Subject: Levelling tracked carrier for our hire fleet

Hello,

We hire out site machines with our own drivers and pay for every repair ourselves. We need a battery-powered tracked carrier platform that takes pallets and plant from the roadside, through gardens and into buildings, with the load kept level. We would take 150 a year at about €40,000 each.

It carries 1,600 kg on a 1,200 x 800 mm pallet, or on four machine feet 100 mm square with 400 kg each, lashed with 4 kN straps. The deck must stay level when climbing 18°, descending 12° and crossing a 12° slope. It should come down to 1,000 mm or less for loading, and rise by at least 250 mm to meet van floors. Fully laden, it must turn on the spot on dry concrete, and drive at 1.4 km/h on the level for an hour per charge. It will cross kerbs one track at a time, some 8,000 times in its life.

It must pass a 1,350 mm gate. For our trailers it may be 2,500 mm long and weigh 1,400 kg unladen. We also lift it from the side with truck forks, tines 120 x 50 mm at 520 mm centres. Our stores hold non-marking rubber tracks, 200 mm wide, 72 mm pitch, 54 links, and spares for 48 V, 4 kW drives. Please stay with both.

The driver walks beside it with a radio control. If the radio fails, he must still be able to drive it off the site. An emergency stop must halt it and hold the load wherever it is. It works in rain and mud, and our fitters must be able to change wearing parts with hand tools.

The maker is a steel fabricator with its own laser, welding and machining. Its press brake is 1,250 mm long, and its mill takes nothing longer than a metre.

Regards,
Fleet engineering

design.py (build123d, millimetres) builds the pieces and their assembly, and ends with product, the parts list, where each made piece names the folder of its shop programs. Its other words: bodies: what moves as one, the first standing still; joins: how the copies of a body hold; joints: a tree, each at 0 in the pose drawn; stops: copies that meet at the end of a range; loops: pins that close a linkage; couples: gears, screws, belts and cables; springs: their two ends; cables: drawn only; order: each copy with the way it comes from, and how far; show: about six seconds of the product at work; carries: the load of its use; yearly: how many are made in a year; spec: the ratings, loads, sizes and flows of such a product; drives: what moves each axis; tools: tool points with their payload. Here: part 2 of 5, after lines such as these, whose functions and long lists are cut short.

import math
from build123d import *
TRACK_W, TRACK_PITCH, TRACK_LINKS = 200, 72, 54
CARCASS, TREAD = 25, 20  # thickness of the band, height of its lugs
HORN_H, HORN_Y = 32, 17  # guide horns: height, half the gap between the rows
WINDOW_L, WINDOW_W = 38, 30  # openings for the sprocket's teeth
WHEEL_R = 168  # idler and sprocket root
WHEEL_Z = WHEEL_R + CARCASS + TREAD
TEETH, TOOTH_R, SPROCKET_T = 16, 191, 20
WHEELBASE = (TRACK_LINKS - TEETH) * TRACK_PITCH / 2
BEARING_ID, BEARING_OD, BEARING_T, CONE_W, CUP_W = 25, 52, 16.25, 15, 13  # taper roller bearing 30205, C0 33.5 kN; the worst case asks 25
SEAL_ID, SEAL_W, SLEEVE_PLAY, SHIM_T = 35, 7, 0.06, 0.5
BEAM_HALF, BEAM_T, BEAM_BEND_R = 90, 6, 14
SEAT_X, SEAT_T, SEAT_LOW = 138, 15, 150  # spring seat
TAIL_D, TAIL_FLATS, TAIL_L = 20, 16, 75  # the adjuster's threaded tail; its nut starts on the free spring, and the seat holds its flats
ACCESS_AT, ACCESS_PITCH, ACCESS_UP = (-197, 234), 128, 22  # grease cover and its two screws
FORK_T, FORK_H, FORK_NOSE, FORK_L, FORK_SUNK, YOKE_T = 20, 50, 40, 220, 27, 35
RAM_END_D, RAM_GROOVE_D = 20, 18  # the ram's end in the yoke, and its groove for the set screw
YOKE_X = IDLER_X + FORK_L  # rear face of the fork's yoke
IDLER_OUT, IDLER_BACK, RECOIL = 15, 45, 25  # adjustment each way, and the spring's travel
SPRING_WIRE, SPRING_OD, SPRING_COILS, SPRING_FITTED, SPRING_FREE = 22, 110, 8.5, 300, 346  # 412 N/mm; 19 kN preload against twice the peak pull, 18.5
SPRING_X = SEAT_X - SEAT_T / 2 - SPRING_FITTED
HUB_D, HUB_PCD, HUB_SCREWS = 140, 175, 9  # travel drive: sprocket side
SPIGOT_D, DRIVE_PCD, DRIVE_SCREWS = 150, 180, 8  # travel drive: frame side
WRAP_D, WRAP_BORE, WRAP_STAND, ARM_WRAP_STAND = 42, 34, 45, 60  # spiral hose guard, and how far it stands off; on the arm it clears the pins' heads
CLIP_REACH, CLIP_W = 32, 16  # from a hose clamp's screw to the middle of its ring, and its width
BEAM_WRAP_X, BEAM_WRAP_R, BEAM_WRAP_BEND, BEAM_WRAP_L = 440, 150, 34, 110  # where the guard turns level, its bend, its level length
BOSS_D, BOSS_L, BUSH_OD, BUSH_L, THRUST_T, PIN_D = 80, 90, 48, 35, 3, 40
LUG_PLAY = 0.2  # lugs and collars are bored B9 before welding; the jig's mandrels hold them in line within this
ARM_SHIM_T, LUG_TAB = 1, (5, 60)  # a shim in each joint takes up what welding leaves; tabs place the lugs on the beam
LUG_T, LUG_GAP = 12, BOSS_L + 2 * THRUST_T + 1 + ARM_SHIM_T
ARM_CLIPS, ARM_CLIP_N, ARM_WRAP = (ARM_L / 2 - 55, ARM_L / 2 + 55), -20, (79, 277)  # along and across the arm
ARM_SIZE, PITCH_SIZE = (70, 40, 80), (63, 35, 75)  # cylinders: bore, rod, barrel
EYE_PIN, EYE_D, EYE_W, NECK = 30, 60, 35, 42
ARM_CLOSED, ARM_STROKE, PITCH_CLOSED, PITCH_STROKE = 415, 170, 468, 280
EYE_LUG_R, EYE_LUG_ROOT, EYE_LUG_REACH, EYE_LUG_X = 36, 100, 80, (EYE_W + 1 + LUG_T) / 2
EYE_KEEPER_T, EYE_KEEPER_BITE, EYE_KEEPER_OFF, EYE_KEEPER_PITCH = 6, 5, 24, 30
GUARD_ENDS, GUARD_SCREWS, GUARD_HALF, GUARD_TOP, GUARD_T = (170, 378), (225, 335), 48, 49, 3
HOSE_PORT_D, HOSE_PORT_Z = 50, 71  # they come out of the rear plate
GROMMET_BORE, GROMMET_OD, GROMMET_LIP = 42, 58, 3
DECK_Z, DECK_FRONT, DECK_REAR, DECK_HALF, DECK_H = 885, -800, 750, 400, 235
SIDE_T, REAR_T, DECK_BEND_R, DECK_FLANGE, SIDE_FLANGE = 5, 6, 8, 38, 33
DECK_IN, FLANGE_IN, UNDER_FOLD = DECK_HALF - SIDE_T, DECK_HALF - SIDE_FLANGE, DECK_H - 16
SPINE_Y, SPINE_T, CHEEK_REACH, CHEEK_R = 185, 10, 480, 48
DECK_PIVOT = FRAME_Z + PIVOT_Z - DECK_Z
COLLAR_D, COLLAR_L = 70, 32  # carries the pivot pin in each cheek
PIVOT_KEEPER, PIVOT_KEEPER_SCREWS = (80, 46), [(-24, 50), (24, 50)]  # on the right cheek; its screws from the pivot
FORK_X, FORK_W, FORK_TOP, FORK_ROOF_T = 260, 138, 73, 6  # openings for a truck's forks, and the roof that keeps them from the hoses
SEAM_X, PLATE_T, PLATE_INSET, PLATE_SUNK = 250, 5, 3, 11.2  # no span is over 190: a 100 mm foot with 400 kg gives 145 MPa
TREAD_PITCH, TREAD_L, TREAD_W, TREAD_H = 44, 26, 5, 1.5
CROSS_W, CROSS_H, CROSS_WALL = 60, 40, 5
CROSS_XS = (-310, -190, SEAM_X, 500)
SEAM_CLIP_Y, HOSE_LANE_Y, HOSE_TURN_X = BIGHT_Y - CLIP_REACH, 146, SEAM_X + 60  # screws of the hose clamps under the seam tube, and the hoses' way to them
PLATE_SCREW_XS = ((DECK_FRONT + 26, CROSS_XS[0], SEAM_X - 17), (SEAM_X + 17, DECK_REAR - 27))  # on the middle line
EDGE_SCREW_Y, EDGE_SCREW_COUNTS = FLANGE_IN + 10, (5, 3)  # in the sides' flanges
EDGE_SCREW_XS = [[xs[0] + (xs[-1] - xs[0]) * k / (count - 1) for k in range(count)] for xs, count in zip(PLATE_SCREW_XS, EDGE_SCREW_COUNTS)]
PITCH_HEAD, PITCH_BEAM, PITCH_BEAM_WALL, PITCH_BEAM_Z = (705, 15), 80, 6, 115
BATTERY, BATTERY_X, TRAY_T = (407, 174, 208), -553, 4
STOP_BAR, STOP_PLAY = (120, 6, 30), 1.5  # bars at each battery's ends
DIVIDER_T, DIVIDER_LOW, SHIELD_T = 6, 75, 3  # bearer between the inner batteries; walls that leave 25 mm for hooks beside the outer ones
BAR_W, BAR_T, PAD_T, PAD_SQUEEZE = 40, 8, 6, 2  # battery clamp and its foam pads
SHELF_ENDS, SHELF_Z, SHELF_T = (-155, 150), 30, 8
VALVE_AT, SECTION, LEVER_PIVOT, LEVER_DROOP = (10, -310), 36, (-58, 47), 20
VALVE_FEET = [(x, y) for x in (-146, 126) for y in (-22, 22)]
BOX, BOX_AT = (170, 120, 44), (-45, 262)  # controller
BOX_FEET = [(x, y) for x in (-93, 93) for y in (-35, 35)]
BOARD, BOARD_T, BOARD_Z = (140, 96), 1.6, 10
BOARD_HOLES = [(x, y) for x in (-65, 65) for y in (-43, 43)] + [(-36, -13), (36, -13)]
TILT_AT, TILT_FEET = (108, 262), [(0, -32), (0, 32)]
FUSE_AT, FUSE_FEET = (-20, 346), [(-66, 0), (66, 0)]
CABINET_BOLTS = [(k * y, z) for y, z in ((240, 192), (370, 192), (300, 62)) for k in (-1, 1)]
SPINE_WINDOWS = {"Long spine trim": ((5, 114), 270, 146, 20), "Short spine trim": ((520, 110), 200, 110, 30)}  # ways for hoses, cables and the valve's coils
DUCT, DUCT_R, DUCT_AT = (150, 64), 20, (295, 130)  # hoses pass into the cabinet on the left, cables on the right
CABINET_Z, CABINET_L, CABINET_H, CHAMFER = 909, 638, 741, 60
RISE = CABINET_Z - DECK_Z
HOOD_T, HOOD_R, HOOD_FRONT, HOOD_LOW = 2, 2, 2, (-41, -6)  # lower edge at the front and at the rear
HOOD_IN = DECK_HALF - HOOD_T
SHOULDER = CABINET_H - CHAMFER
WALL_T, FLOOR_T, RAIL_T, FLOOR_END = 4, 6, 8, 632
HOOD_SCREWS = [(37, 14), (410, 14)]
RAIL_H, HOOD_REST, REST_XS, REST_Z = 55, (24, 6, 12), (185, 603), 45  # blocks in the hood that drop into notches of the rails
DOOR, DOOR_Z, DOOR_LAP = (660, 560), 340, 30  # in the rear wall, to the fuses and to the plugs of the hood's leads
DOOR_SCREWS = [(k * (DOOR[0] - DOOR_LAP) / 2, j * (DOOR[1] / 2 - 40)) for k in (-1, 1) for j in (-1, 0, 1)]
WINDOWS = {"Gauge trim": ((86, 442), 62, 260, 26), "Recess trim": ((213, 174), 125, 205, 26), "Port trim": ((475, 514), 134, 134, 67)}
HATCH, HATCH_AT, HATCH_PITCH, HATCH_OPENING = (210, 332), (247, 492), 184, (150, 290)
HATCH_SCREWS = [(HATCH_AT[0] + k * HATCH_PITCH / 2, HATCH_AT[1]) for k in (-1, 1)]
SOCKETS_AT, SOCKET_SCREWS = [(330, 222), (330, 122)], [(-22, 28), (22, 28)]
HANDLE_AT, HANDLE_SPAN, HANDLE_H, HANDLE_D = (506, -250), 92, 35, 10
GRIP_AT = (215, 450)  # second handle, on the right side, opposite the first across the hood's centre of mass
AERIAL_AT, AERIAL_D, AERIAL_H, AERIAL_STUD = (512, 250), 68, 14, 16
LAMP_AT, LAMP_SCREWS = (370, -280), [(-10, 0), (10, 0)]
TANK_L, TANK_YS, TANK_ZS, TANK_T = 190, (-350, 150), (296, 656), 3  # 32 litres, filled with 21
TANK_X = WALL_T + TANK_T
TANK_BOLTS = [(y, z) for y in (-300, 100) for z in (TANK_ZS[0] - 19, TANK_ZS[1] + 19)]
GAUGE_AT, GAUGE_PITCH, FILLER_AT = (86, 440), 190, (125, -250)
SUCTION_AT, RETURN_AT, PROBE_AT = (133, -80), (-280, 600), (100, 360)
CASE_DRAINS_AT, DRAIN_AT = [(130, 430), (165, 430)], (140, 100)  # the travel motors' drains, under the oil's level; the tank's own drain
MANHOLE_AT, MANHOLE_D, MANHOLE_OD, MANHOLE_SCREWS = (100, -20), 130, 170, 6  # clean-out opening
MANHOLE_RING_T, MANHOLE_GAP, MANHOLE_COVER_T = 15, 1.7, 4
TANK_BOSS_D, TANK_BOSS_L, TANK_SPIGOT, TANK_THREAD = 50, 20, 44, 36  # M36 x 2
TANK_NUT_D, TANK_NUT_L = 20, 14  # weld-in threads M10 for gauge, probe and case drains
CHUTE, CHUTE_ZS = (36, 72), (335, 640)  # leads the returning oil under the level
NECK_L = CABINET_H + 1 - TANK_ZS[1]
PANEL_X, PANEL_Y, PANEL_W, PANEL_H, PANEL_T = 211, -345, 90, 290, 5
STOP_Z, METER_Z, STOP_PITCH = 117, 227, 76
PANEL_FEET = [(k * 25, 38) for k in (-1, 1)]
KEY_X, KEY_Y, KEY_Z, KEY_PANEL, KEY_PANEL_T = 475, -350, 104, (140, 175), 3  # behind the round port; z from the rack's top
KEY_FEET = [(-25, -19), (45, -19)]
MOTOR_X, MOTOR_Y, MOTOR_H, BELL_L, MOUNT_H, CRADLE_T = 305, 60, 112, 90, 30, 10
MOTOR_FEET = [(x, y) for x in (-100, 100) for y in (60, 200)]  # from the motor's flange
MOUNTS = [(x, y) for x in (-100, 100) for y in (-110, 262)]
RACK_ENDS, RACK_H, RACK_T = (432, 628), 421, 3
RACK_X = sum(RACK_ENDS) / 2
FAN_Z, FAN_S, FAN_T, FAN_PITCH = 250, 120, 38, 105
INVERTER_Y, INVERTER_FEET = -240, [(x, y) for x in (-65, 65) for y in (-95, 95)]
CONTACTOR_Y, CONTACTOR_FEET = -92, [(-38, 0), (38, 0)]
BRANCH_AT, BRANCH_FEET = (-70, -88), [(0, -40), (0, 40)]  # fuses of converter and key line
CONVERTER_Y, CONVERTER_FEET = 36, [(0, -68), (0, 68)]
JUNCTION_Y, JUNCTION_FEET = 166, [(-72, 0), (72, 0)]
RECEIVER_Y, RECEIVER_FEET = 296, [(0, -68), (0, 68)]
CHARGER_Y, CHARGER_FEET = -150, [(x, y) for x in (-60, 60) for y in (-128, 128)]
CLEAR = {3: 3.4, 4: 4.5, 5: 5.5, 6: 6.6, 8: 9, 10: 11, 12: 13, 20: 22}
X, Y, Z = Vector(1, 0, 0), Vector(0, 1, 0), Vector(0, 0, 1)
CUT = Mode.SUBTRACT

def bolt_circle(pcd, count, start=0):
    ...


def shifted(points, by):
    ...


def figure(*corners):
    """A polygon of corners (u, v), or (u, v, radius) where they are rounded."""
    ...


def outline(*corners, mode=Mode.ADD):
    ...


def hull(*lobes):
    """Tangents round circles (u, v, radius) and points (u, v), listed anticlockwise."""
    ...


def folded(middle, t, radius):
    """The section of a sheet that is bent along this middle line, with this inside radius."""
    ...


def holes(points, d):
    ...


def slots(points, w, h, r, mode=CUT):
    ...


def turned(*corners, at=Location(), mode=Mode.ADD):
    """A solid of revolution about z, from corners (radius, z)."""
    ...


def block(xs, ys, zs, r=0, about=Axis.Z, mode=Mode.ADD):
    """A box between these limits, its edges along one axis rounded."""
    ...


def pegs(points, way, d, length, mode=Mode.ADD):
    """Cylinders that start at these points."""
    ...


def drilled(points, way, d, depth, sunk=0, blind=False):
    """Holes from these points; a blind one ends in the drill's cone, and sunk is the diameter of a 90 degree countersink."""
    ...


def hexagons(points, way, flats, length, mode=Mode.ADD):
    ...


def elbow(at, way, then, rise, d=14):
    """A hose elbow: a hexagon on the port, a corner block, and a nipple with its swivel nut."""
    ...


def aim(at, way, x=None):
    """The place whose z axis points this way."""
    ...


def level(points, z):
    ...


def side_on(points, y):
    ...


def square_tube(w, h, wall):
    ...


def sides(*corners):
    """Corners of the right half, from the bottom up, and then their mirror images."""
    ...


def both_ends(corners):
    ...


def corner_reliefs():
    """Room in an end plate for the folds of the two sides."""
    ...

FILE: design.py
def make_deck_rear():
    with BuildPart() as rear:
        with BuildSketch(Plane.XZ):
            folded([(-REAR_T / 2, 0), (-REAR_T / 2, DECK_H - REAR_T / 2), (-DECK_FLANGE - 4, DECK_H - REAR_T / 2)], REAR_T, DECK_BEND_R)
        extrude(amount=DECK_IN, both=True)
        with BuildSketch(Plane.YZ):
            slots([(k * DUCT_AT[0], DUCT_AT[1]) for k in (-1, 1)], *DUCT, DUCT_R, Mode.ADD)
            slots(CABINET_BOLTS, CLEAR[12], CLEAR[12], CLEAR[12] / 2, Mode.ADD)
        extrude(amount=-REAR_T, mode=CUT)
        corner_reliefs()
        drilled([(PLATE_SCREW_XS[1][1] - DECK_REAR, 0, DECK_H)], -Z, 5, REAR_T)
    return rear.part


BAR_Z = TRAY_T + BATTERY[2] + PAD_T - PAD_SQUEEZE  # underside of the battery clamp
TRAY_END = BATTERY_X + BATTERY[0] / 2 + 17


BAY_FRONT = DECK_FRONT + SIDE_T
UNDER_FRONT = [(BAY_FRONT + DECK_FLANGE, DECK_H), (BAY_FRONT + DECK_FLANGE, DECK_H - SIDE_T), (BAY_FRONT + 10, DECK_H - SIDE_T), (BAY_FRONT, DECK_H - 15)]  # corners round the front plate's fold


def battery_notches():
    """For the clamp bar, and for the link from one battery to the next"""
    with Locations((BATTERY_X, DECK_H)):
        Rectangle(BAR_W + 1, 2 * (DECK_H - BAR_Z), mode=CUT)
    slots([(BATTERY_X + BATTERY[0] / 2 - 30, DECK_H)], 40, 112, 14)


def make_spine():
    """Runs the length of the deck; its cheek reaches down to the pivot."""
    rear = DECK_REAR - REAR_T
    with BuildPart() as spine:
        with BuildSketch(Plane.XZ):
            hull((BAY_FRONT, TRAY_T), (-CHEEK_REACH - 20, TRAY_T), (-CHEEK_REACH - 20, 0), (-CHEEK_REACH, 0), (0, DECK_PIVOT, CHEEK_R), (CHEEK_REACH, 0), (rear, 0),
                 (rear, UNDER_FOLD), (rear - 10, DECK_H - REAR_T), (rear - DECK_FLANGE, DECK_H - REAR_T), (rear - DECK_FLANGE, DECK_H), *UNDER_FRONT)
            holes([(0, DECK_PIVOT)], COLLAR_D + 0.4)
            holes(shifted(PIVOT_KEEPER_SCREWS, (0, DECK_PIVOT)), 10)
            slots([(k * FORK_X, FORK_TOP - 42) for k in (-1, 1)], FORK_W, 84, 6)
            for at, w, h, r in SPINE_WINDOWS.values():
                slots([at], w, h, r)
            with Locations(*[(x, DECK_H) for x in CROSS_XS]):
                Rectangle(CROSS_W + 0.4, 2 * CROSS_H, mode=CUT)
            battery_notches()
        extrude(amount=SPINE_T / 2, both=True)
        drilled([(BATTERY_X, 0, BAR_Z)], -Z, 6, 18, blind=True)
    return spine.part


def make_battery_divider():
    """Stands between the inner batteries, and carries the chequer plate over them."""
    tube = CROSS_XS[0] - CROSS_W / 2
    with BuildPart() as divider:
        with BuildSketch(Plane.XZ):
            outline((BAY_FRONT, DIVIDER_LOW), (tube, DIVIDER_LOW), (CROSS_XS[0] + 15, DECK_H - CROSS_H - 20), (CROSS_XS[0] + 15, DECK_H - CROSS_H), (tube, DECK_H - CROSS_H), (tube, DECK_H), *UNDER_FRONT)
            slots([(PLATE_SCREW_XS[0][0], DECK_H - SIDE_T)], 10, 16, 3)  # room for the tap and the screw
            battery_notches()
        extrude(amount=DIVIDER_T / 2, both=True)
    return divider.part


def make_battery_shield():
    """Keeps lashing hooks off an outer battery, and props the side's flange."""
    with BuildPart() as shield:
        block((BAY_FRONT, CROSS_XS[0] - CROSS_W / 2 - 2), (-SHIELD_T / 2, SHIELD_T / 2), (TRAY_T, DECK_H - SIDE_T))
    return shield.part


def cross_tube(rows):
    """Butts on the flanges of the two sides."""
    with BuildPart() as tube:
        with BuildSketch(Plane.XZ):
            square_tube(CROSS_W, CROSS_H, CROSS_WALL)
        extrude(amount=FLANGE_IN, both=True)
        if rows:
            drilled([(x, 0, CROSS_H / 2) for x in rows], -Z, 5, CROSS_WALL + 1)
    return tube.part


def make_cross_tube():
    return cross_tube(())


def make_tapped_cross_tube():
    return cross_tube((0,))


def make_seam_tube():
    with BuildPart() as tube:
        add(cross_tube((PLATE_SCREW_XS[0][2] - SEAM_X, PLATE_SCREW_XS[1][0] - SEAM_X)))
        drilled([(0, k * SEAM_CLIP_Y, -CROSS_H / 2) for k in (-1, 1)], Z, 5, CROSS_WALL + 1)
    return tube.part


def make_centre_bearer():
    with BuildPart() as bearer:
        with BuildSketch(Plane.YZ.offset(CROSS_XS[1] + CROSS_W / 2)):
            square_tube(CROSS_W, CROSS_H, CROSS_WALL)
        extrude(amount=CROSS_XS[2] - CROSS_XS[1] - CROSS_W)
    return bearer.part


def make_pitch_beam():
    with BuildPart() as beam:
        with BuildSketch(Plane.XZ):
            square_tube(PITCH_BEAM, PITCH_BEAM, PITCH_BEAM_WALL)
        extrude(amount=SPINE_Y - SPINE_T / 2, both=True)
    return beam.part


def make_pitch_head():
    """Lug for the pitch cylinder's barrel, in the corner of pitch beam and rear plate. Origin at the pin."""
    rear, top = DECK_REAR - REAR_T - PITCH_HEAD[0], PITCH_BEAM_Z - PITCH_BEAM / 2 - PITCH_HEAD[1]
    with BuildPart() as lug:
        with BuildSketch(Plane.XZ):
            hull((0, 0, EYE_LUG_R), (rear, -10), (rear, top), (-EYE_LUG_R - 2, top))
            Circle((EYE_PIN + LUG_PLAY) / 2, mode=CUT)
            holes([(k * EYE_KEEPER_PITCH / 2, EYE_KEEPER_OFF) for k in (-1, 1)], 8)
        extrude(amount=LUG_T / 2, both=True)
    return lug.part


def make_battery_tray():
    """Floor of the front bays, slotted for the cheeks, with its rear edge turned up. Origin under that edge."""
    front = BAY_FRONT - TRAY_END
    with BuildPart() as tray:
        with BuildSketch(Plane.XZ):
            folded([(front, TRAY_T / 2), (-TRAY_T / 2, TRAY_T / 2), (-TRAY_T / 2, 40)], TRAY_T, 6)
        extrude(amount=DECK_IN, both=True)
        for k in (-1, 1):
            block((-CHEEK_REACH - 21 - TRAY_END, 1), (k * SPINE_Y - 5.3, k * SPINE_Y + 5.3), (0, 40), mode=CUT)
        pegs([(front / 2, y, 0) for y in (-300, 0, 300)], Z, 20, TRAY_T, CUT)  # drains
    return tray.part


def make_battery_stop():
    with BuildPart() as stop:
        Box(*STOP_BAR, align=(Align.CENTER, Align.MIN, Align.MIN))
    return stop.part


def make_battery_bar():
    with BuildPart() as bar:
        with BuildSketch():
            RectangleRounded(BAR_W, 2 * FLANGE_IN - 14, 5)
            holes([(0, k * SPINE_Y) for k in (-1, 1)], CLEAR[6])
        extrude(amount=BAR_T)
    return bar.part


BAY_Y = (DECK_IN + SPINE_Y + SPINE_T / 2) / 2  # middle of a side bay


def bay_shelf(side, *tapped):
    with BuildPart() as shelf:
        with BuildSketch():
            with Locations((sum(SHELF_ENDS) / 2, 0)):
                Rectangle(SHELF_ENDS[1] - SHELF_ENDS[0], 2 * (DECK_IN - BAY_Y))
            for at, feet, d in tapped:
                holes(shifted(feet, (at[0], at[1] - side * BAY_Y)), d)
        extrude(amount=-SHELF_T)
    return shelf.part


def make_fork_roof():
    with BuildPart() as roof:
        Box(FORK_W, 2 * (DECK_IN - BAY_Y), FORK_ROOF_T, align=(Align.CENTER, Align.CENTER, Align.MIN))
    return roof.part


def make_valve_shelf():
    return bay_shelf(-1, (VALVE_AT, VALVE_FEET, 8))


def make_controller_shelf():
    return bay_shelf(1, (BOX_AT, BOX_FEET, 6), (TILT_AT, TILT_FEET, 6), (FUSE_AT, FUSE_FEET, 6))


PLATE_ENDS = ((DECK_FRONT + PLATE_INSET, SEAM_X - 1), (SEAM_X + 1, DECK_REAR - PLATE_INSET))
PLATE_HALF = DECK_HALF - PLATE_INSET


def plate_screws(k):
    """From the middle of the front (0) or rear (1) chequer plate."""
    return shifted([(x, 0) for x in PLATE_SCREW_XS[k]] + [(x, s * EDGE_SCREW_Y) for x in EDGE_SCREW_XS[k] for s in (-1, 1)], (-sum(PLATE_ENDS[k]) / 2, 0))


def treads(k):
    """(x, y, angle) of each raised bar: they lean left and right in turn, and leave room for the screws."""
    nx, ny = int((PLATE_ENDS[k][1] - PLATE_ENDS[k][0] - 4) // TREAD_PITCH), int(2 * PLATE_HALF // TREAD_PITCH)
    bars = [((i - (nx - 1) / 2) * TREAD_PITCH, (j - (ny - 1) / 2) * TREAD_PITCH, 45 if (i + j) % 2 else 135) for i in range(nx) for j in range(ny)]
    return [b for b in bars if all(math.dist(b[:2], s) > 30 for s in plate_screws(k))]


def chequer_plate(k):
    bar = Solid.make_wedge(TREAD_L + 2 * TREAD_H, TREAD_H, TREAD_W + 2 * TREAD_H, TREAD_H, TREAD_H, TREAD_H + TREAD_L, TREAD_H + TREAD_W,
                           Plane((-TREAD_L / 2 - TREAD_H, TREAD_W / 2 + TREAD_H, 0), X, -Y))
    with BuildPart() as plate:
        Box(PLATE_ENDS[k][1] - PLATE_ENDS[k][0], 2 * PLATE_HALF, PLATE_T, align=(Align.CENTER, Align.CENTER, Align.MIN))
        drilled(level(plate_screws(k), PLATE_T), -Z, CLEAR[5], PLATE_T, sunk=PLATE_SUNK)
        add([Location((x, y, PLATE_T), angle) * bar for x, y, angle in treads(k)], clean=False)
        add([Location((x, y, 0), angle) * bar for x, y, angle in treads(k)], clean=False, mode=CUT)
    return plate.part


def make_front_chequer_plate():
    return chequer_plate(0)


def make_rear_chequer_plate():
    return chequer_plate(1)


def make_controller_board():
    with BuildPart() as board:
        with BuildSketch():
            Rectangle(*BOARD)
            holes(BOARD_HOLES, 3.2)
        extrude(amount=BOARD_T)
    return board.part


# ================================================================ cabinet
def make_cabinet_wall():
    edge = HOOD_IN - 0.5
    with BuildPart() as wall:
        with BuildSketch(Plane.YZ):
            outline(*sides((edge, -RISE, 3), (edge, SHOULDER - 1.2, 4), (DECK_HALF - CHAMFER - 1.2, CABINET_H - HOOD_T - 0.5, 4)))
            slots([(k * DUCT_AT[0], DUCT_AT[1] - RISE) for k in (-1, 1)], *DUCT, DUCT_R)
            holes(shifted(CABINET_BOLTS, (0, -RISE)), CLEAR[12])
            holes(TANK_BOLTS, CLEAR[10])
        extrude(amount=WALL_T)
    return wall.part

def make_cabinet_floor():
    with BuildPart() as floor:
        with BuildSketch():
            outline((WALL_T, -HOOD_IN), (FLOOR_END, -HOOD_IN), (FLOOR_END, HOOD_IN), (WALL_T, HOOD_IN))
            holes(shifted(MOUNTS, (MOTOR_X, MOTOR_Y)), CLEAR[8])
            holes([DRAIN_AT], CLEAR[20])
            holes(shifted(CHARGER_FEET, (RACK_X, CHARGER_Y)) + shifted(PANEL_FEET, (PANEL_X, PANEL_Y)), 6)
            slots([(MOTOR_X + 24 * k, -240) for k in range(-1, 4)], 10, 140, 5)  # air inlet
        extrude(amount=-FLOOR_T)
    return floor.part


def make_cabinet_rail():
    half = HOOD_REST[0] / 2 + 0.5
    with BuildPart() as rail:
        with BuildSketch(Plane.XZ):
            outline((WALL_T, 0), (FLOOR_END, 0), (FLOOR_END, RAIL_H, 6), (125, RAIL_H, 40), (34, 220, 60), (26, TANK_ZS[1], 8), (WALL_T, TANK_ZS[1]))  # its upright stiffens the wall that bears the tank
            for x in REST_XS:
                outline((x - half, REST_Z), (x + half, REST_Z), (x + half + 4, RAIL_H), (x - half - 4, RAIL_H), mode=CUT)
            holes(HOOD_SCREWS, 8)
        extrude(amount=RAIL_T / 2, both=True)
    return rail.part


RACK_HALF = HOOD_IN - RAIL_T
VENTS = [16 * k for k in range(-3, 4)]  # air slots in the rack and in the hood, from the fan's middle
FAN_HOLES = [(x * FAN_PITCH / 2, z * FAN_PITCH / 2) for x in (-1, 1) for z in (-1, 1)]
RACK_UNITS = {"Inverter": ((0, INVERTER_Y), INVERTER_FEET), "Contactor": ((0, CONTACTOR_Y), CONTACTOR_FEET), "Branch fuses": (BRANCH_AT, BRANCH_FEET),
              "Converter": ((0, CONVERTER_Y), CONVERTER_FEET), "Junction box": ((0, JUNCTION_Y), JUNCTION_FEET), "Receiver": ((0, RECEIVER_Y), RECEIVER_FEET)}
RACK_SCREWS = [p for at, feet in RACK_UNITS.values() for p in shifted(feet, at)] + shifted(KEY_FEET, (KEY_X - RACK_X, KEY_Y))


def make_electrics_rack():
    """A folded bridge: the electrical units stand on it, and the fan sits in its right leg."""
    y, z = RACK_HALF - RACK_T / 2, RACK_H - RACK_T / 2
    with BuildPart() as rack:
        with BuildSketch(Plane.YZ):
            folded([(-y, 0), (-y, z), (y, z), (y, 0)], RACK_T, RACK_T)
        extrude(amount=(RACK_ENDS[1] - RACK_ENDS[0]) / 2, both=True)
        drilled(level(RACK_SCREWS, RACK_H), -Z, 8.7, RACK_T)  # for clinch nuts M6
        drilled(side_on(shifted(FAN_HOLES, (0, FAN_Z)), RACK_HALF), -Y, CLEAR[4], RACK_T)
        with BuildSketch(Plane.XZ.offset(-RACK_HALF)):
            for up in VENTS:
                slots([(0, FAN_Z + up)], round(math.sqrt((FAN_S - 5) ** 2 - 4 * up ** 2)), 8, 4, Mode.ADD)
        extrude(amount=RACK_T, mode=CUT)
    return rack.part


def make_control_bracket():
    with BuildPart() as bracket:
        with BuildSketch(Plane.YZ):
            folded([(PANEL_T / 2, PANEL_H), (PANEL_T / 2, PANEL_T / 2), (54, PANEL_T / 2)], PANEL_T, DECK_BEND_R)
        extrude(amount=PANEL_W / 2, both=True)
        drilled([(0, 0, METER_Z)], Y, 52.5, PANEL_T)  # for a 52 mm panel gauge
        drilled([(0, 0, STOP_Z)], Y, 22, PANEL_T)
        drilled([(0, 0, STOP_Z + k * STOP_PITCH / 2) for k in (-1, 1)], Y, CLEAR[5], PANEL_T)
        drilled(level(PANEL_FEET, 0), Z, CLEAR[6], PANEL_T)
    return bracket.part


def make_key_panel():
    """Carries the key switch, and keeps a hand that comes through the port away from the inverter."""
    t = KEY_PANEL_T
    with BuildPart() as panel:
        with BuildSketch(Plane.YZ):
            folded([(t / 2, KEY_PANEL[1]), (t / 2, t / 2), (-32, t / 2)], t, t)
        extrude(amount=KEY_PANEL[0] / 2, both=True)
        drilled([(0, 0, KEY_Z)], Y, 22.3, t)  # IEC 60947-5-1, with its notch
        block((-1.6, 1.6), (0, t), (KEY_Z, KEY_Z + 13), mode=CUT)
        drilled(level(KEY_FEET, 0), Z, CLEAR[6], t)
    return panel.part


def make_motor_cradle():
    with BuildPart() as cradle:
        with BuildSketch():
            slots([(0, (MOUNTS[0][1] + MOUNTS[1][1]) / 2)], 2 * MOUNTS[-1][0] + 44, MOUNTS[1][1] - MOUNTS[0][1] + 44, 20, Mode.ADD)
            slots([(0, 70)], 120, 300, 30)
            holes(MOUNTS, CLEAR[8])
            holes(MOTOR_FEET, 10)
        extrude(amount=CRADLE_T)
    return cradle.part


def make_tank_shell():
    """Bottom, rear and top of the oil tank; x from its back plate."""
    low, high, rear = TANK_ZS[0] + TANK_T / 2, TANK_ZS[1] - TANK_T / 2, TANK_L - TANK_T / 2
    with BuildPart() as shell:
        with BuildSketch(Plane.XZ.offset(-TANK_YS[1])):
            folded([(0, low), (rear, low), (rear, high), (0, high)], TANK_T, TANK_T)
        extrude(amount=TANK_YS[1] - TANK_YS[0])
        drilled([(x - TANK_X, y, TANK_ZS[0]) for x, y in (SUCTION_AT, DRAIN_AT)], Z, TANK_SPIGOT + 0.4, TANK_T)
        drilled([(MANHOLE_AT[0] - TANK_X, MANHOLE_AT[1], TANK_ZS[1])], -Z, MANHOLE_D - 10, TANK_T)
        drilled([(FILLER_AT[0] - TANK_X, FILLER_AT[1], TANK_ZS[1])], -Z, TANK_SPIGOT + 0.4, TANK_T)
        drilled([(TANK_L, *RETURN_AT)], -X, TANK_SPIGOT + 0.4, TANK_T)
    return shell.part


def make_tank_back():
    with BuildPart() as back:
        with BuildSketch(Plane.YZ):
            slots([(sum(TANK_YS) / 2, sum(TANK_ZS) / 2)], TANK_YS[1] - TANK_YS[0] + 10, TANK_ZS[1] - TANK_ZS[0] + 70, 8, Mode.ADD)
            holes(TANK_BOLTS, CLEAR[10])
        extrude(amount=TANK_T)
    return back.part


GAUGE_BOLTS = [(GAUGE_AT[0], GAUGE_AT[1] + k * GAUGE_PITCH / 2) for k in (-1, 1)]


def tank_end(ports):
    low, high, rear = TANK_ZS[0] + TANK_T, TANK_ZS[1] - TANK_T, TANK_L - TANK_T
    with BuildPart() as end:
        with BuildSketch(Plane.XZ):
            outline((0, low), (rear, low, TANK_T + 0.5), (rear, high, TANK_T + 0.5), (0, high))
            holes(shifted(ports, (-TANK_X, 0)), TANK_NUT_D + 0.4)
        extrude(amount=TANK_T / 2, both=True)
    return end.part


def make_tank_gauge_end():
    return tank_end(GAUGE_BOLTS)


def make_tank_probe_end():
    return tank_end([PROBE_AT, *CASE_DRAINS_AT])


def make_tank_nut():
    """Its face z = 0 lies flush with the outside of the tank, and takes the seal."""
    with BuildPart() as nut:
        turned((5, 0), (TANK_NUT_D / 2, 0), (TANK_NUT_D / 2, TANK_NUT_L - 1), (TANK_NUT_D / 2 - 1, TANK_NUT_L), (5, TANK_NUT_L))
    return nut.part


MANHOLE_HOLES = bolt_circle((MANHOLE_D + MANHOLE_OD) / 2, MANHOLE_SCREWS)


def make_clean_out_ring():
    """Its threads are blind, so that the tank stays tight."""
    with BuildPart() as flange:
        with BuildSketch():
            Circle(MANHOLE_OD / 2)
            Circle(MANHOLE_D / 2, mode=CUT)
        extrude(amount=MANHOLE_RING_T)
        drilled(level(MANHOLE_HOLES, MANHOLE_RING_T), -Z, 6, 10, blind=True)
    return flange.part


def make_clean_out_cover():
    with BuildPart() as cover:
        with BuildSketch():
            Circle(MANHOLE_OD / 2)
            holes(MANHOLE_HOLES, CLEAR[6])
        extrude(amount=MANHOLE_COVER_T)
    return cover.part


def make_return_chute():
    """A channel on the inside of the tank's rear wall, which is x = 0; its open top keeps it from siphoning."""
    x, y = TANK_T / 2 - CHUTE[0], (CHUTE[1] - TANK_T) / 2
    with BuildPart() as chute:
        with BuildSketch(Plane.XY.offset(CHUTE_ZS[0])):
            folded([(0, -y), (x, -y), (x, y), (0, y)], TANK_T, TANK_T)
        extrude(amount=CHUTE_ZS[1] - CHUTE_ZS[0])
    return chute.part


def tank_port(length):
    """A weld-in port, tapped M36 x 2; its spigot, under z = 0, sits in the sheet."""
    with BuildPart() as port:
        turned((TANK_THREAD / 2, -TANK_T), (TANK_SPIGOT / 2, -TANK_T), (TANK_SPIGOT / 2, 0), (TANK_BOSS_D / 2, 0), (TANK_BOSS_D / 2, length - 1), (TANK_BOSS_D / 2 - 1, length), (TANK_THREAD / 2, length))
        if length > TANK_BOSS_L:
            turned((TANK_THREAD / 2 - 1, -TANK_T), (TANK_THREAD / 2, -TANK_T), (TANK_THREAD / 2, length - TANK_BOSS_L), (TANK_THREAD / 2 - 1, length - TANK_BOSS_L))
    return port.part


def make_tank_boss():
    return tank_port(TANK_BOSS_L)


def make_filler_neck():
    return tank_port(NECK_L)


KNEE = HOOD_T * math.tan(math.radians(22.5))  # how far an inside crease of the hood lies short of the outside one
SLANT = (CHAMFER * math.sqrt(2) - 2 * KNEE)  # inside length of a chamfer
BEND_END = HOOD_R * math.tan(math.radians(22.5))  # from an inside crease to the end of its bend
ROOT_GAP = 0.8  # of the two upright corner welds
HANDLE_FEET, GRIP_FEET = ([(x + k * HANDLE_SPAN / 2, v) for k in (-1, 1)] for x, v in (HANDLE_AT, GRIP_AT))


def hood_side(left):
    """Side and chamfer of the hood; the chamfer is mitred at the rear. Drawn as the left one, outer face on y = 0."""
    rear, below = CABINET_L - HOOD_T, SHOULDER - 10
    crease, up = Vector(0, HOOD_T, SHOULDER - KNEE), Vector(0, 1, 1).normalized()
    tip = crease + up * SLANT + X.cross(up) * (HOOD_T / 2)
    with BuildPart() as side:
        with BuildSketch(Plane.XZ):
            outline((HOOD_FRONT, HOOD_LOW[0], 6), (rear, HOOD_LOW[1]), (rear, below), (HOOD_FRONT, below))
            holes(HOOD_SCREWS, CLEAR[8])
            if left:
                for at, w, h, r in WINDOWS.values():
                    slots([at], w, h, r)
                slots([HATCH_AT], *HATCH_OPENING, 15)
                holes(HATCH_SCREWS, 8.7)  # for clinch nuts M6
                holes(SOCKETS_AT, 40)
                holes([p for at in SOCKETS_AT for p in shifted(SOCKET_SCREWS, at)], 6.4)  # for clinch nuts M5
            else:
                slots([(RACK_X, FAN_Z + up) for up in VENTS], 120, 8, 4)
                holes(GRIP_FEET, CLEAR[5])
        extrude(amount=-HOOD_T)
        with BuildSketch(Plane.YZ.offset(HOOD_FRONT)):
            folded([(HOOD_T / 2, below), (HOOD_T / 2, SHOULDER - KNEE / 2), (tip.Y, tip.Z)], HOOD_T, HOOD_R)
        extrude(amount=rear - HOOD_FRONT)
        with BuildSketch(Plane(crease, X, X.cross(up))):
            outline((rear - 1, BEND_END + 0.2), (rear + 1, BEND_END + 0.2), (rear + 1, SLANT + 1), (rear - (SLANT + 1) / math.sqrt(2), SLANT + 1))
        extrude(amount=HOOD_T + 1, both=True, mode=CUT)
        if not left:
            mirror(about=Plane.XZ, mode=Mode.REPLACE)
    return side.part


def make_hood_left_side():
    return hood_side(True)


def make_hood_right_side():
    return hood_side(False)


def make_hood_rest():
    with BuildPart() as rest:
        Box(*HOOD_REST, align=(Align.CENTER, Align.CENTER, Align.MIN))
    return rest.part


def make_hood_top():
    """Roof, rear chamfer and rear wall in one; welded to the sides corner to corner."""
    roof, wall, half = CABINET_H - HOOD_T / 2, CABINET_L - HOOD_T / 2, DECK_HALF - CHAMFER - KNEE
    crease, up = Vector(CABINET_L - HOOD_T, 0, SHOULDER - KNEE), Vector(-1, 0, 1).normalized()
    with BuildPart() as top:
        with BuildSketch(Plane.XZ):
            folded([(HOOD_FRONT, roof), (CABINET_L - CHAMFER - KNEE / 2, roof), (wall, SHOULDER - KNEE / 2), (wall, HOOD_LOW[1])], HOOD_T, HOOD_R)
        extrude(amount=HOOD_IN - ROOT_GAP, both=True)
        for k in (-1, 1):
            with BuildSketch(Plane(crease, Y, Y.cross(up))):
                outline((k * (HOOD_IN - 1), BEND_END + 0.2), (k * (HOOD_IN + 1), BEND_END + 0.2), (k * (HOOD_IN + 1), SLANT + 5), (k * half, SLANT + 5), (k * half, SLANT - BEND_END - 0.2))
            extrude(amount=HOOD_T + 3, both=True, mode=CUT)
            block((0, CABINET_L - CHAMFER), (k * half, k * DECK_HALF), (CABINET_H - 10, CABINET_H), mode=CUT)
        drilled(level([FILLER_AT], CABINET_H), -Z, TANK_BOSS_D + 6, HOOD_T)
        drilled(level(HANDLE_FEET, CABINET_H), -Z, CLEAR[5], HOOD_T)
        drilled(level(shifted(LAMP_SCREWS, LAMP_AT), CABINET_H), -Z, CLEAR[5], HOOD_T)
        drilled(level([AERIAL_AT], CABINET_H), -Z, AERIAL_STUD + 0.5, HOOD_T)
        with BuildSketch(Plane.YZ.offset(CABINET_L)):
            slots([(0, DOOR_Z)], *(size - 2 * DOOR_LAP for size in DOOR), 20, Mode.ADD)
            slots(shifted(DOOR_SCREWS, (0, DOOR_Z)), 8.7, 8.7, 4.35, Mode.ADD)  # for clinch nuts M6
        extrude(amount=-HOOD_T, mode=CUT)
    return top.part


def lipped_cover(size, screws):
    """A lip at its top edge is the finger grip."""
    top = size[1] / 2
    with BuildPart() as cover:
        with BuildSketch(Plane.XZ):
            RectangleRounded(*size, 14)
            holes(screws, CLEAR[6])
            slots([(0, top)], 76, 20, 1)
        extrude(amount=HOOD_T)
        with BuildSketch(Plane.YZ):
            folded([(-HOOD_T / 2, top - 10), (-HOOD_T / 2, top - HOOD_T / 2), (-14, top - HOOD_T / 2)], HOOD_T, HOOD_R)
        extrude(amount=35, both=True)
    return cover.part


def make_hatch():
    """Covers the return filter."""
    return lipped_cover(HATCH, shifted(HATCH_SCREWS, (-HATCH_AT[0], -HATCH_AT[1])))


def make_service_door():
    return lipped_cover(DOOR, DOOR_SCREWS)


HANDLE_BEND = 15


def make_handle():
    half, high = HANDLE_SPAN / 2, HANDLE_H
    with BuildPart() as handle:
        with BuildLine(Plane.XZ) as path:
            FilletPolyline((-half, 0), (-half, high), (half, high), (half, 0), radius=HANDLE_BEND)
        with BuildSketch(Plane.XY):
            with Locations((-half, 0)):
                Circle(HANDLE_D / 2)
        sweep(path=path.line)
        drilled([(k * half, 0, 0) for k in (-1, 1)], Z, 5, 11, blind=True)
    return handle.part


# ================================================================ bought: standard parts
def shank(d, length):
    return [(0, -length), (d / 2 - 0.6, -length), (d / 2, 0.6 - length)]


def make_cap_screw(d, length):
    """ISO 4762."""
    head, key = {4: (7, 3), 5: (8.5, 4), 6: (10, 5), 8: (13, 6), 10: (16, 8), 12: (18, 10)}[d]
    with BuildPart() as screw:
        turned(*shank(d, length), (d / 2, 0), (head / 2, 0), (head / 2, 0.9 * d), (head / 2 - 0.1 * d, d), (0, d))
        hexagons([(0, 0, d)], -Z, key, 0.55 * d, CUT)
    return screw.part


def make_button_screw(d, length):
    """ISO 7380."""
    head, key, high = {3: (5.7, 2), 5: (9.5, 3), 6: (10.5, 4), 8: (14, 5)}[d] + (0.55 * d,)
    with BuildPart() as screw:
        turned(*shank(d, length), (d / 2, 0), (head / 2, 0), (head / 2, 0.15 * high), (0.42 * head, 0.62 * high), (0.27 * head, high), (0, high))
        hexagons([(0, 0, high)], -Z, key, 0.6 * high, CUT)
    return screw.part


def make_countersunk_screw(d, length):
    """ISO 10642."""
    with BuildPart() as screw:
        turned(*shank(d, length), (d / 2, -0.62 * d), (1.12 * d, 0), (0, 0))
        hexagons([(0, 0, 0)], -Z, {5: 3, 6: 4, 12: 8}[d], 0.4 * d, CUT)
    return screw.part


def make_set_screw(d, length):
    """ISO 4026."""
    with BuildPart() as screw:
        turned(*shank(d, length), (d / 2, 0), (0, 0))
        hexagons([(0, 0, 0)], -Z, d / 2, 0.6 * d, CUT)
    return screw.part


FLATS = {4: 7, 5: 8, 8: 13, 10: 16, 12: 18, 20: 30}


def make_hex_bolt(d, length):
    """ISO 4017."""
    with BuildPart() as bolt:
        turned(*shank(d, length), (d / 2, 0), (0, 0))
        hexagons([(0, 0, 0)], Z, FLATS[d], {8: 5.3, 10: 6.4, 12: 7.5}[d])
    return bolt.part


def make_lock_nut(d):
    """ISO 10511."""
    body, high = {4: (3.2, 5), 5: (4.7, 6.2), 8: (6.8, 9.2), 10: (8.4, 11.4), 12: (10.8, 14.4), 20: (18, 24)}[d]
    with BuildPart() as nut:
        hexagons([(0, 0, 0)], Z, FLATS[d], body)
        turned((0, body), (0.47 * FLATS[d], body), (0.4 * FLATS[d], high), (0, high))
        drilled([(0, 0, 0)], Z, d, high)
    return nut.part


def ring(bore, outside, high):
    with BuildPart() as part:
        turned((bore / 2, 0), (outside / 2, 0), (outside / 2, high), (bore / 2, high))
    return part.part


WASHER_D, WASHER_T = 35, 5


def make_washer():
    """DIN 6340 M12, made to bridge a slot."""
    return ring(CLEAR[12], WASHER_D, WASHER_T)


def make_bearing_shim():
    return ring(BEARING_ID, 35, SHIM_T)


def make_arm_shim():
    return ring(PIN_D, 50, ARM_SHIM_T)


def make_clinch_nut(d):
    neck, body, high = {5: (6.4, 8.7, 2), 6: (8.7, 11, 4)}[d]
    with BuildPart() as nut:
        turned((d / 2, -0.9), (neck / 2, -0.9), (neck / 2, 0), (body / 2, 0), (body / 2, high), (d / 2, high))
    return nut.part


def raceway(z):
    return 20.5 + z / 4


def make_bearing_inner_ring():
    front = BEARING_T - CONE_W
    with BuildPart() as cone:
        turned((BEARING_ID / 2, front), (16, front), (16, 2.5), (raceway(2.5) - 0.05, 2.5), (raceway(CUP_W) - 0.05, CUP_W), (19, 14.5), (19, BEARING_T), (BEARING_ID / 2, BEARING_T))
    return cone.part


def make_bearing_outer_ring():
    """Its back lies on z = 0."""
    with BuildPart() as cup:
        turned((raceway(0), 0), (BEARING_OD / 2, 0), (BEARING_OD / 2, CUP_W), (raceway(CUP_W), CUP_W))
    return cup.part


def make_shaft_seal():
    """DIN 3760 AS; the air side, with the dust lip, lies on z = 0."""
    r, h = SEAL_ID / 2, (BEARING_OD - SEAL_ID) / 2
    case = [(0.93, 0), (1, 0.1), (1, 0.9), (0.93, 1), (0.76, 1), (0.72, 0.95), (0.72, 0.28)]
    lip = [(0.3, 0.28), (0.25, 0.42), (0.36, 0.8), (0.3, 0.95), (0.23, 0.95), (0, 0.72), (0.205, 0.28), (0.21, 0.19), (0, 0.1), (0, 0.04), (0.22, 0)]
    with BuildPart() as seal:
        turned(*[(r + a * h, b * SEAL_W) for a, b in case], *[(r + a * SEAL_W, b * SEAL_W) for a, b in lip])
    return seal.part


GREASE_NIPPLE_D = 8  # thread, major diameter
GREASE_NIPPLE_DEEP = 5.5  # length of the thread
GREASE_NIPPLE_AF = 9  # hexagon, across flats
GREASE_NIPPLE_BODY = 3  # height of the hexagon
GREASE_NIPPLE_ANGLE = 0  # the head's lean from the thread's axis
GREASE_NIPPLE_Z = 3  # height at which the head's axis leaves the thread's
GREASE_NIPPLE_OUT = 0  # along the head's axis to its foot
GREASE_NIPPLE_HEAD = 6.5  # diameter of the head's bead, which the coupler grips


def make_grease_nipple_nipple():
    lean = math.radians(GREASE_NIPPLE_ANGLE)
    along = (math.sin(lean), 0, math.cos(lean))
    with BuildPart() as nipple:
        Cylinder(GREASE_NIPPLE_D / 2, GREASE_NIPPLE_DEEP, align=(Align.CENTER, Align.CENTER, Align.MAX))
        chamfer(nipple.edges().group_by(Axis.Z)[0], 0.6)
        with BuildSketch():
            RegularPolygon(GREASE_NIPPLE_AF / 2, 6, major_radius=False, rotation=30)  # a flat faces +x
        extrude(amount=GREASE_NIPPLE_BODY)
        with BuildSketch(Plane(origin=(0, 0, GREASE_NIPPLE_Z), x_dir=(along[2], 0, -along[0]), z_dir=(0, -1, 0))):  # half the head
            f = GREASE_NIPPLE_OUT
            Polygon((0, 0), (3, 0), (3, f), (2.45, f + 1.4), (2.45, f + 2.8), (GREASE_NIPPLE_HEAD / 2, f + 3.8), (GREASE_NIPPLE_HEAD / 2, f + 4.9), (1.6, f + 7.5), (0, f + 7.5), align=None)
        revolve(axis=Axis((0, 0, GREASE_NIPPLE_Z), along))
        with Locations(Plane(origin=(0, 0, GREASE_NIPPLE_Z), x_dir=(along[2], 0, -along[0]), z_dir=along).offset(GREASE_NIPPLE_OUT + 7.5)):
            Cylinder(1, 1, mode=Mode.SUBTRACT)
            with Locations((0, 0, -0.9)):
                Sphere(0.9)  # the ball that closes it
        with Locations((0, 0, -GREASE_NIPPLE_DEEP)):
            Cylinder(1.25, GREASE_NIPPLE_DEEP + GREASE_NIPPLE_Z, align=(Align.CENTER, Align.CENTER, Align.MIN), mode=Mode.SUBTRACT)
    return nipple.part


def make_mount_lower_plate():
    with BuildPart() as plate:
        turned(*shank(8, 23), (4, 0), (19.7, 0), (19.7, 2), (0, 2))
    return plate.part


def make_mount_rubber():
    with BuildPart() as rubber:
        turned((0, 2), (20, 2), (20, MOUNT_H - 2), (6.26, MOUNT_H - 2), (6.26, MOUNT_H - 9.02), (0, MOUNT_H - 9.02))
    return rubber.part


def make_mount_upper_plate():
    with BuildPart() as plate:
        turned((0, MOUNT_H - 9), (6.24, MOUNT_H - 9), (6.24, MOUNT_H - 2), (19.7, MOUNT_H - 2), (19.7, MOUNT_H), (4, MOUNT_H), (4, MOUNT_H - 8), (0, MOUNT_H - 8))
    return plate.part


FAN_BORE, FAN_HUB, GRILLE_T = 115.6, 54, 1.5


def make_fan_frame():
    with BuildPart() as frame:
        for z in (0, FAN_T - 5):
            block((-FAN_S / 2, FAN_S / 2), (-FAN_S / 2, FAN_S / 2), (z, z + 5), 6)
        pegs([(0, 0, 0)], Z, FAN_S - 0.4, FAN_T)
        drilled([(0, 0, 0)], Z, FAN_BORE, FAN_T)
        pegs([(0, 0, 0)], Z, FAN_HUB, 4.5)
        block((-58.5, 58.5), (-2.3, 2.3), (0, 4.5))
        block((-2.3, 2.3), (-58.5, 58.5), (0, 4.5))
        pegs([(0, 0, 0)], Z, 8, 24)  # bearing tube
        pegs(level(FAN_HOLES, 0), Z, 9, FAN_T)
        drilled(level(FAN_HOLES, 0), Z, 4.3, FAN_T)
    return frame.part


def make_fan_rotor():
    with BuildPart() as rotor:
        turned((4.05, 4.9), (FAN_HUB / 2, 4.9), (FAN_HUB / 2, FAN_T - 0.5, 2), (0, FAN_T - 0.5), (0, 24.2), (4.05, 24.2))
        with Locations(*[Rot(0, 0, 72 * k) * Pos(38, 0, 21) * Rot(42, 0, 0) for k in range(5)]):
            Box(32, 40, 1.6)
    return rotor.part


def make_fan_guard():
    with BuildPart() as guard:
        block((-FAN_S / 2, FAN_S / 2), (-FAN_S / 2, FAN_S / 2), (0, GRILLE_T), 6)
        for r in range(27, 58, 7):
            turned((r - 2.8, 0), (r + 2.8, 0), (r + 2.8, GRILLE_T), (r - 2.8, GRILLE_T), mode=CUT)
        for angle in (45, 135):
            add(Rot(0, 0, angle) * Solid.make_box(FAN_S + 4, 3, GRILLE_T, Plane((-FAN_S / 2 - 2, -1.5, 0))))
        drilled(level(FAN_HOLES, 0), Z, CLEAR[4], GRILLE_T)
    return guard.part


# ================================================================ bought: undercarriage
def on_track(s):
    """The place s along the track's pitch line, from the top of the sprocket rearward; its z is the distance out from the wheels' centres."""
    r = TEETH * TRACK_PITCH / (2 * math.pi)
    half = math.pi * r + WHEELBASE
    s %= 2 * half
    turn = Pos(-WHEELBASE, 0, 0) * Rot(0, 180, 0) if s >= half else Location()
    s %= half
    return turn * (Rot(0, math.degrees(s / r), 0) if s < math.pi * r else Pos(math.pi * r - s, 0, 0) * Rot(0, 180, 0))


def frustum(low, high):
    """A tapered block between two rectangles (half length, y0, y1, z)."""
    return Solid.make_loft([Wire.make_polygon([(-a, y0, z), (a, y0, z), (a, y1, z), (-a, y1, z)]) for a, y0, y1, z in (low, high)], ruled=True)


def make_rubber_track():
    """Origin on the sprocket's axis. Staggered tread lugs, a window for each tooth, and two guide horns on each steel core bar."""
    back, edge = WHEEL_R + CARCASS, TRACK_W / 2
    lugs = [frustum((24, k * 16, k * (edge - 1), back - 3), (10, k * 24, k * (edge - 9), WHEEL_Z)) for k in (-1, 1)]
    horns = [frustum((17, k * HORN_Y, k * (HORN_Y + 18), WHEEL_R + 2), (9, k * (HORN_Y + 2), k * (HORN_Y + 11), WHEEL_R - HORN_H)) for k in (-1, 1)]
    window = Solid.make_box(WINDOW_L, WINDOW_W, CARCASS + 8, Plane((-WINDOW_L / 2, -WINDOW_W / 2, WHEEL_R - 4)))
    links = [k * TRACK_PITCH for k in range(TRACK_LINKS)]
    with BuildPart() as track:
        with BuildSketch(Plane.XZ):
            with Locations((-WHEELBASE / 2, 0)):
                SlotCenterToCenter(WHEELBASE, 2 * back)
                SlotCenterToCenter(WHEELBASE, 2 * WHEEL_R, mode=CUT)
        extrude(amount=edge, both=True)
        add([on_track(s) * window for s in links], mode=CUT, clean=False)
        add([on_track(s + TRACK_PITCH * f) * lug for s in links for f, lug in zip((0.25, 0.75), lugs)] + [on_track(s + TRACK_PITCH / 2) * horn for s in links for horn in horns], clean=False)
    return track.part


HUB_FACE, HUB_FLANGE, DRIVE_FLANGE = SPROCKET_T / 2, 18, 18
DRIVE_PORTS = [(-50, y, 128) for y in (-20, 0, 20)]  # two working lines and the case drain


def make_drive_hub():
    """The turning planetary hub; z runs inboard from the track's middle."""
    with BuildPart() as hub:
        turned((0, -96), (60, -96, 5), (60, -88), (HUB_D / 2 - 0.1, -86, 4), (HUB_D / 2 - 0.1, HUB_FACE), (105, HUB_FACE), (105, HUB_FACE + HUB_FLANGE, 2),
               (50, HUB_FACE + HUB_FLANGE), (50, -60), (0, -60))
        drilled(level(bolt_circle(HUB_PCD, HUB_SCREWS), HUB_FACE), Z, 10, HUB_FLANGE)
        hexagons([(0, y, -96) for y in (-34, 34)], Z, 8, 4, CUT)  # oil plugs
    return hub.part


def make_drive_motor():
    neck = HUB_FACE + HUB_FLANGE + 0.3
    with BuildPart() as motor:
        turned((0, -59.7), (49.95, -59.7), (49.95, neck), (82, neck), (82, BEAM_HALF - DRIVE_FLANGE), (102, BEAM_HALF - DRIVE_FLANGE), (102, BEAM_HALF),
               (SPIGOT_D / 2 - 0.05, BEAM_HALF), (SPIGOT_D / 2 - 0.05, 103), (72, 105), (72, 148, 6), (0, 148))
        block((-80, DRIVE_PORTS[0][0]), (-80, 80), (106, 150), mode=CUT)
        hexagons(DRIVE_PORTS, -X, 17, 16)
        drilled(level(bolt_circle(DRIVE_PCD, DRIVE_SCREWS, 22.5), BEAM_HALF), -Z, 10, DRIVE_FLANGE)
    return motor.part


ADJUSTER_BORE, ADJUSTER_PISTON = 45, 30
ADJUSTER_NOSE, PISTON_X, TAIL_END = YOKE_X + IDLER_BACK + 25, YOKE_X + 150, SEAT_X + SEAT_T / 2 + TAIL_L


def make_adjuster_barrel():
    """Grease cylinder with its spring flange and guide; z is the machine's x, and the nipple faces +x."""
    stop, flange, guide = SEAT_X - SEAT_T / 2 - RECOIL, SPRING_OD / 2 - 3, SPRING_OD / 2 - SPRING_WIRE - 3
    with BuildPart() as barrel:
        turned((17.55, ADJUSTER_NOSE), (27.5, ADJUSTER_NOSE), (27.5, SPRING_X - 15), (flange, SPRING_X - 15), (flange, SPRING_X), (guide, SPRING_X), (guide, stop), (TAIL_D / 2, stop), (TAIL_D / 2, TAIL_END),
               (0, TAIL_END), (0, PISTON_X + ADJUSTER_PISTON + IDLER_BACK), (ADJUSTER_BORE / 2, PISTON_X + ADJUSTER_PISTON + IDLER_BACK),
               (ADJUSTER_BORE / 2, PISTON_X - IDLER_OUT), (17.55, PISTON_X - IDLER_OUT))
        for k in (-1, 1):
            block((k * TAIL_FLATS / 2, k * TAIL_D), (-TAIL_D, TAIL_D), (stop, TAIL_END), mode=CUT)
        hexagons([(24, 0, ACCESS_AT[0])], X, 14, 10)
        pegs([(24, 0, ACCESS_AT[0])], X, 6.5, 17)
    return barrel.part


def make_adjuster_ram():
    """Its shoulder pushes the yoke; its plain end slides in, and a set screw in the groove keeps it there."""
    r, groove, middle = RAM_END_D / 2 - 0.1, RAM_GROOVE_D / 2, YOKE_X - YOKE_T / 2
    with BuildPart() as ram:
        turned((0, YOKE_X - YOKE_T), (r - 2, YOKE_X - YOKE_T), (r, YOKE_X - YOKE_T + 3), (r, middle - 4.5), (groove, middle - 4.5), (groove, middle + 4.5), (r, middle + 4.5),
               (r, YOKE_X), (17.5, YOKE_X), (17.5, PISTON_X), (ADJUSTER_BORE / 2 - 0.05, PISTON_X),
               (ADJUSTER_BORE / 2 - 0.05, PISTON_X + ADJUSTER_PISTON), (0, PISTON_X + ADJUSTER_PISTON))
    return ram.part


WRAP_PITCH, WRAP_TURN, WRAP_EDGE = 22, 18, 2.5


def guard_turn():
    return Solid.revolve(Plane.XZ * figure(*both_ends([(WRAP_BORE / 2 + 0.5, -WRAP_TURN / 2), (WRAP_D / 2, -WRAP_TURN / 2, WRAP_EDGE)])), 360, Axis.Z)


def make_arm_hose_guard():
    length = ARM_WRAP[1] - ARM_WRAP[0]
    with BuildPart() as guard:
        add(ring(WRAP_BORE, WRAP_BORE + 2.4, length))
        add([Pos(0, 0, (k + 0.5) * WRAP_PITCH) * guard_turn() for k in range(length // WRAP_PITCH)])
    return guard.part

def make_beam_hose_guard():
    """Level along +x from the origin, and bent upward ahead of it."""
    centre, step, turn = Axis((0, 0, BEAM_WRAP_R), Y), math.degrees(WRAP_PITCH / BEAM_WRAP_R), math.degrees(WRAP_TURN / BEAM_WRAP_R)
    with BuildPart() as guard:
        with BuildSketch(Plane.YZ) as wall:
            Circle(WRAP_BORE / 2 + 1.2)
            Circle(WRAP_BORE / 2, mode=CUT)
        revolve(axis=centre, revolution_arc=BEAM_WRAP_BEND)
        for k in range(int(BEAM_WRAP_BEND // step)):
            with BuildSketch(Pos(centre.position) * Rot(0, (k + 0.5) * step - turn / 2, 0) * Pos(-centre.position) * Plane.YZ.location):
                Circle(WRAP_D / 2)
                Circle(WRAP_BORE / 2 + 0.5, mode=CUT)
            revolve(axis=centre, revolution_arc=turn)
        fillet(guard.edges().filter_by(GeomType.CIRCLE).filter_by(lambda e: math.isclose(e.radius, WRAP_D / 2)), WRAP_EDGE)
        extrude(wall.sketch, amount=BEAM_WRAP_L)
        add([Pos((k + 0.5) * WRAP_PITCH, 0, 0) * Rot(0, 90, 0) * guard_turn() for k in range(BEAM_WRAP_L // WRAP_PITCH)])
    return guard.part


def make_hose_clamp(stand, bore=WRAP_D, foot=3):
    """Origin under its screw; the hoses run along x."""
    half = CLIP_W / 2
    with BuildPart() as clamp:
        block((-half, half), (-9, CLIP_REACH + 2), (0, foot))
        block((-half, half), (CLIP_REACH - 2, CLIP_REACH + 2), (0, stand - bore / 2 - 1))
        add(aim((-half, CLIP_REACH, stand), X) * ring(bore, bore + 4, CLIP_W))
        drilled([(0, 0, 0)], Z, CLEAR[5], foot)
    return clamp.part


def make_hose_grommet():
    """The plate's outer face lies on z = 0."""
    bore, groove, rim, inner = GROMMET_BORE / 2, HOSE_PORT_D / 2, GROMMET_OD / 2, -LUG_T - GROMMET_LIP
    with BuildPart() as grommet:
        turned((bore, inner, 1.5), (rim, inner, 1.5), (rim, -LUG_T), (groove, -LUG_T), (groove, 0), (rim, 0), (rim, GROMMET_LIP, 1.5), (bore, GROMMET_LIP, 1.5))
    return grommet.part


# ================================================================ bought: hydraulics
CYLINDER_BASE, PISTON_L = NECK + 18, 36
HOLD_XS, HOLD_YS, HOLD_HALF = (72, 164), (-95, -49), 26  # counterbalance valve on the barrel's side
HOLD_SCREWS = [(x, z) for x in (96, 140) for z in (-10, 10)]
HOLD_PORTS, HOLD_RISE = [(x, sum(HOLD_YS) / 2, HOLD_HALF) for x in (103, 133)], 28


def eye(x, way):
    pegs([(x, -EYE_W / 2, 0)], Y, EYE_D, EYE_W)
    block((x, x + way * (NECK + 1)), (-EYE_W / 2, EYE_W / 2), (-22, 22))
    drilled([(x, -EYE_W / 2, 0)], Y, EYE_PIN + 0.1, EYE_W)


def cylinder_barrel(size, closed, stroke, guard):
    """The base pin lies along y through the origin, and the rod points to +x."""
    bore, rod, tube = (d / 2 for d in size)
    gland, room = closed - NECK - 5, CYLINDER_BASE + PISTON_L + stroke
    with BuildPart() as barrel:
        turned((0, NECK), (tube - 2, NECK), (tube, NECK + 2), (tube, gland - 2), (tube - 2, gland), (rod + 0.05, gland), (rod + 0.05, room),
               (bore, room), (bore, CYLINDER_BASE), (0, CYLINDER_BASE), at=Rot(0, 90, 0))
        eye(0, 1)
        block((HOLD_XS[0] + 16, HOLD_XS[1] - 16), (HOLD_YS[1], -bore - 0.5), (-17, 17))  # valve pad
        drilled(side_on(HOLD_SCREWS, HOLD_YS[1]), Y, 6, 12)
        for k in (-1, 1) * guard:
            pads = [(x, k * (GUARD_HALF - GUARD_T), 0) for x in GUARD_SCREWS]
            pegs(pads, -k * Y, 18, 8.5)
            drilled(pads, -k * Y, 6, 8)
    return barrel.part


def cylinder_rod(size, closed):
    piston, r = size[0] / 2 - 0.05, size[1] / 2
    with BuildPart() as rod:
        turned((0, CYLINDER_BASE), (piston, CYLINDER_BASE), (piston, CYLINDER_BASE + PISTON_L), (r, CYLINDER_BASE + PISTON_L), (r, closed - NECK), (0, closed - NECK), at=Rot(0, 90, 0))
        eye(closed, -1)
    return rod.part


def make_arm_barrel():
    return cylinder_barrel(ARM_SIZE, ARM_CLOSED, ARM_STROKE, True)


def make_arm_rod():
    return cylinder_rod(ARM_SIZE, ARM_CLOSED)


def make_pitch_barrel():
    return cylinder_barrel(PITCH_SIZE, PITCH_CLOSED, PITCH_STROKE, False)


def make_pitch_rod():
    return cylinder_rod(PITCH_SIZE, PITCH_CLOSED)


def make_holding_valve(side):
    """Its elbows point to this side in y."""
    middle = sum(HOLD_YS) / 2
    with BuildPart() as valve:
        block(HOLD_XS, HOLD_YS, (-HOLD_HALF, HOLD_HALF), 2, Axis.X)
        for x, way in zip(HOLD_XS, (-X, X)):  # the two cartridges and their setting screws
            hexagons([(x, middle, 0)], way, 24, 12)
            pegs([(x, middle, 0)], way, 13, 28)
        for port in HOLD_PORTS:
            elbow(port, Z, side * Y, HOLD_RISE)
        drilled(side_on(HOLD_SCREWS, HOLD_YS[0]), Y, CLEAR[6], HOLD_YS[1] - HOLD_YS[0])
    return valve.part


SPOOLS = [(k - 2) * SECTION for k in range(5)]  # left arm, right arm, pitch, right track, left track
VALVE_TOP = 88
WORK_PORTS = ((-18, 44), (16, 22))  # y on the top face, and the rise of its elbow
SUPPLY_PORTS = [(110, y, 70) for y in (16, -18)]  # P and T on the end cover; each has one gallery, which runs through to the inlet
COILS, COIL_END = [(-112, 35, 46)] + [(x, 35, z) for x in SPOOLS for z in (32, 68)], 82  # the unloading valve's, and two on each section
LEVER_SWITCH, SOCKET_L, PLUG_L = (-112, 35, 76), 8, 36  # closes when any spool leaves its middle
VALVE_SOCKETS = [(x, COIL_END, z) for x, _, z in [*COILS, LEVER_SWITCH]]
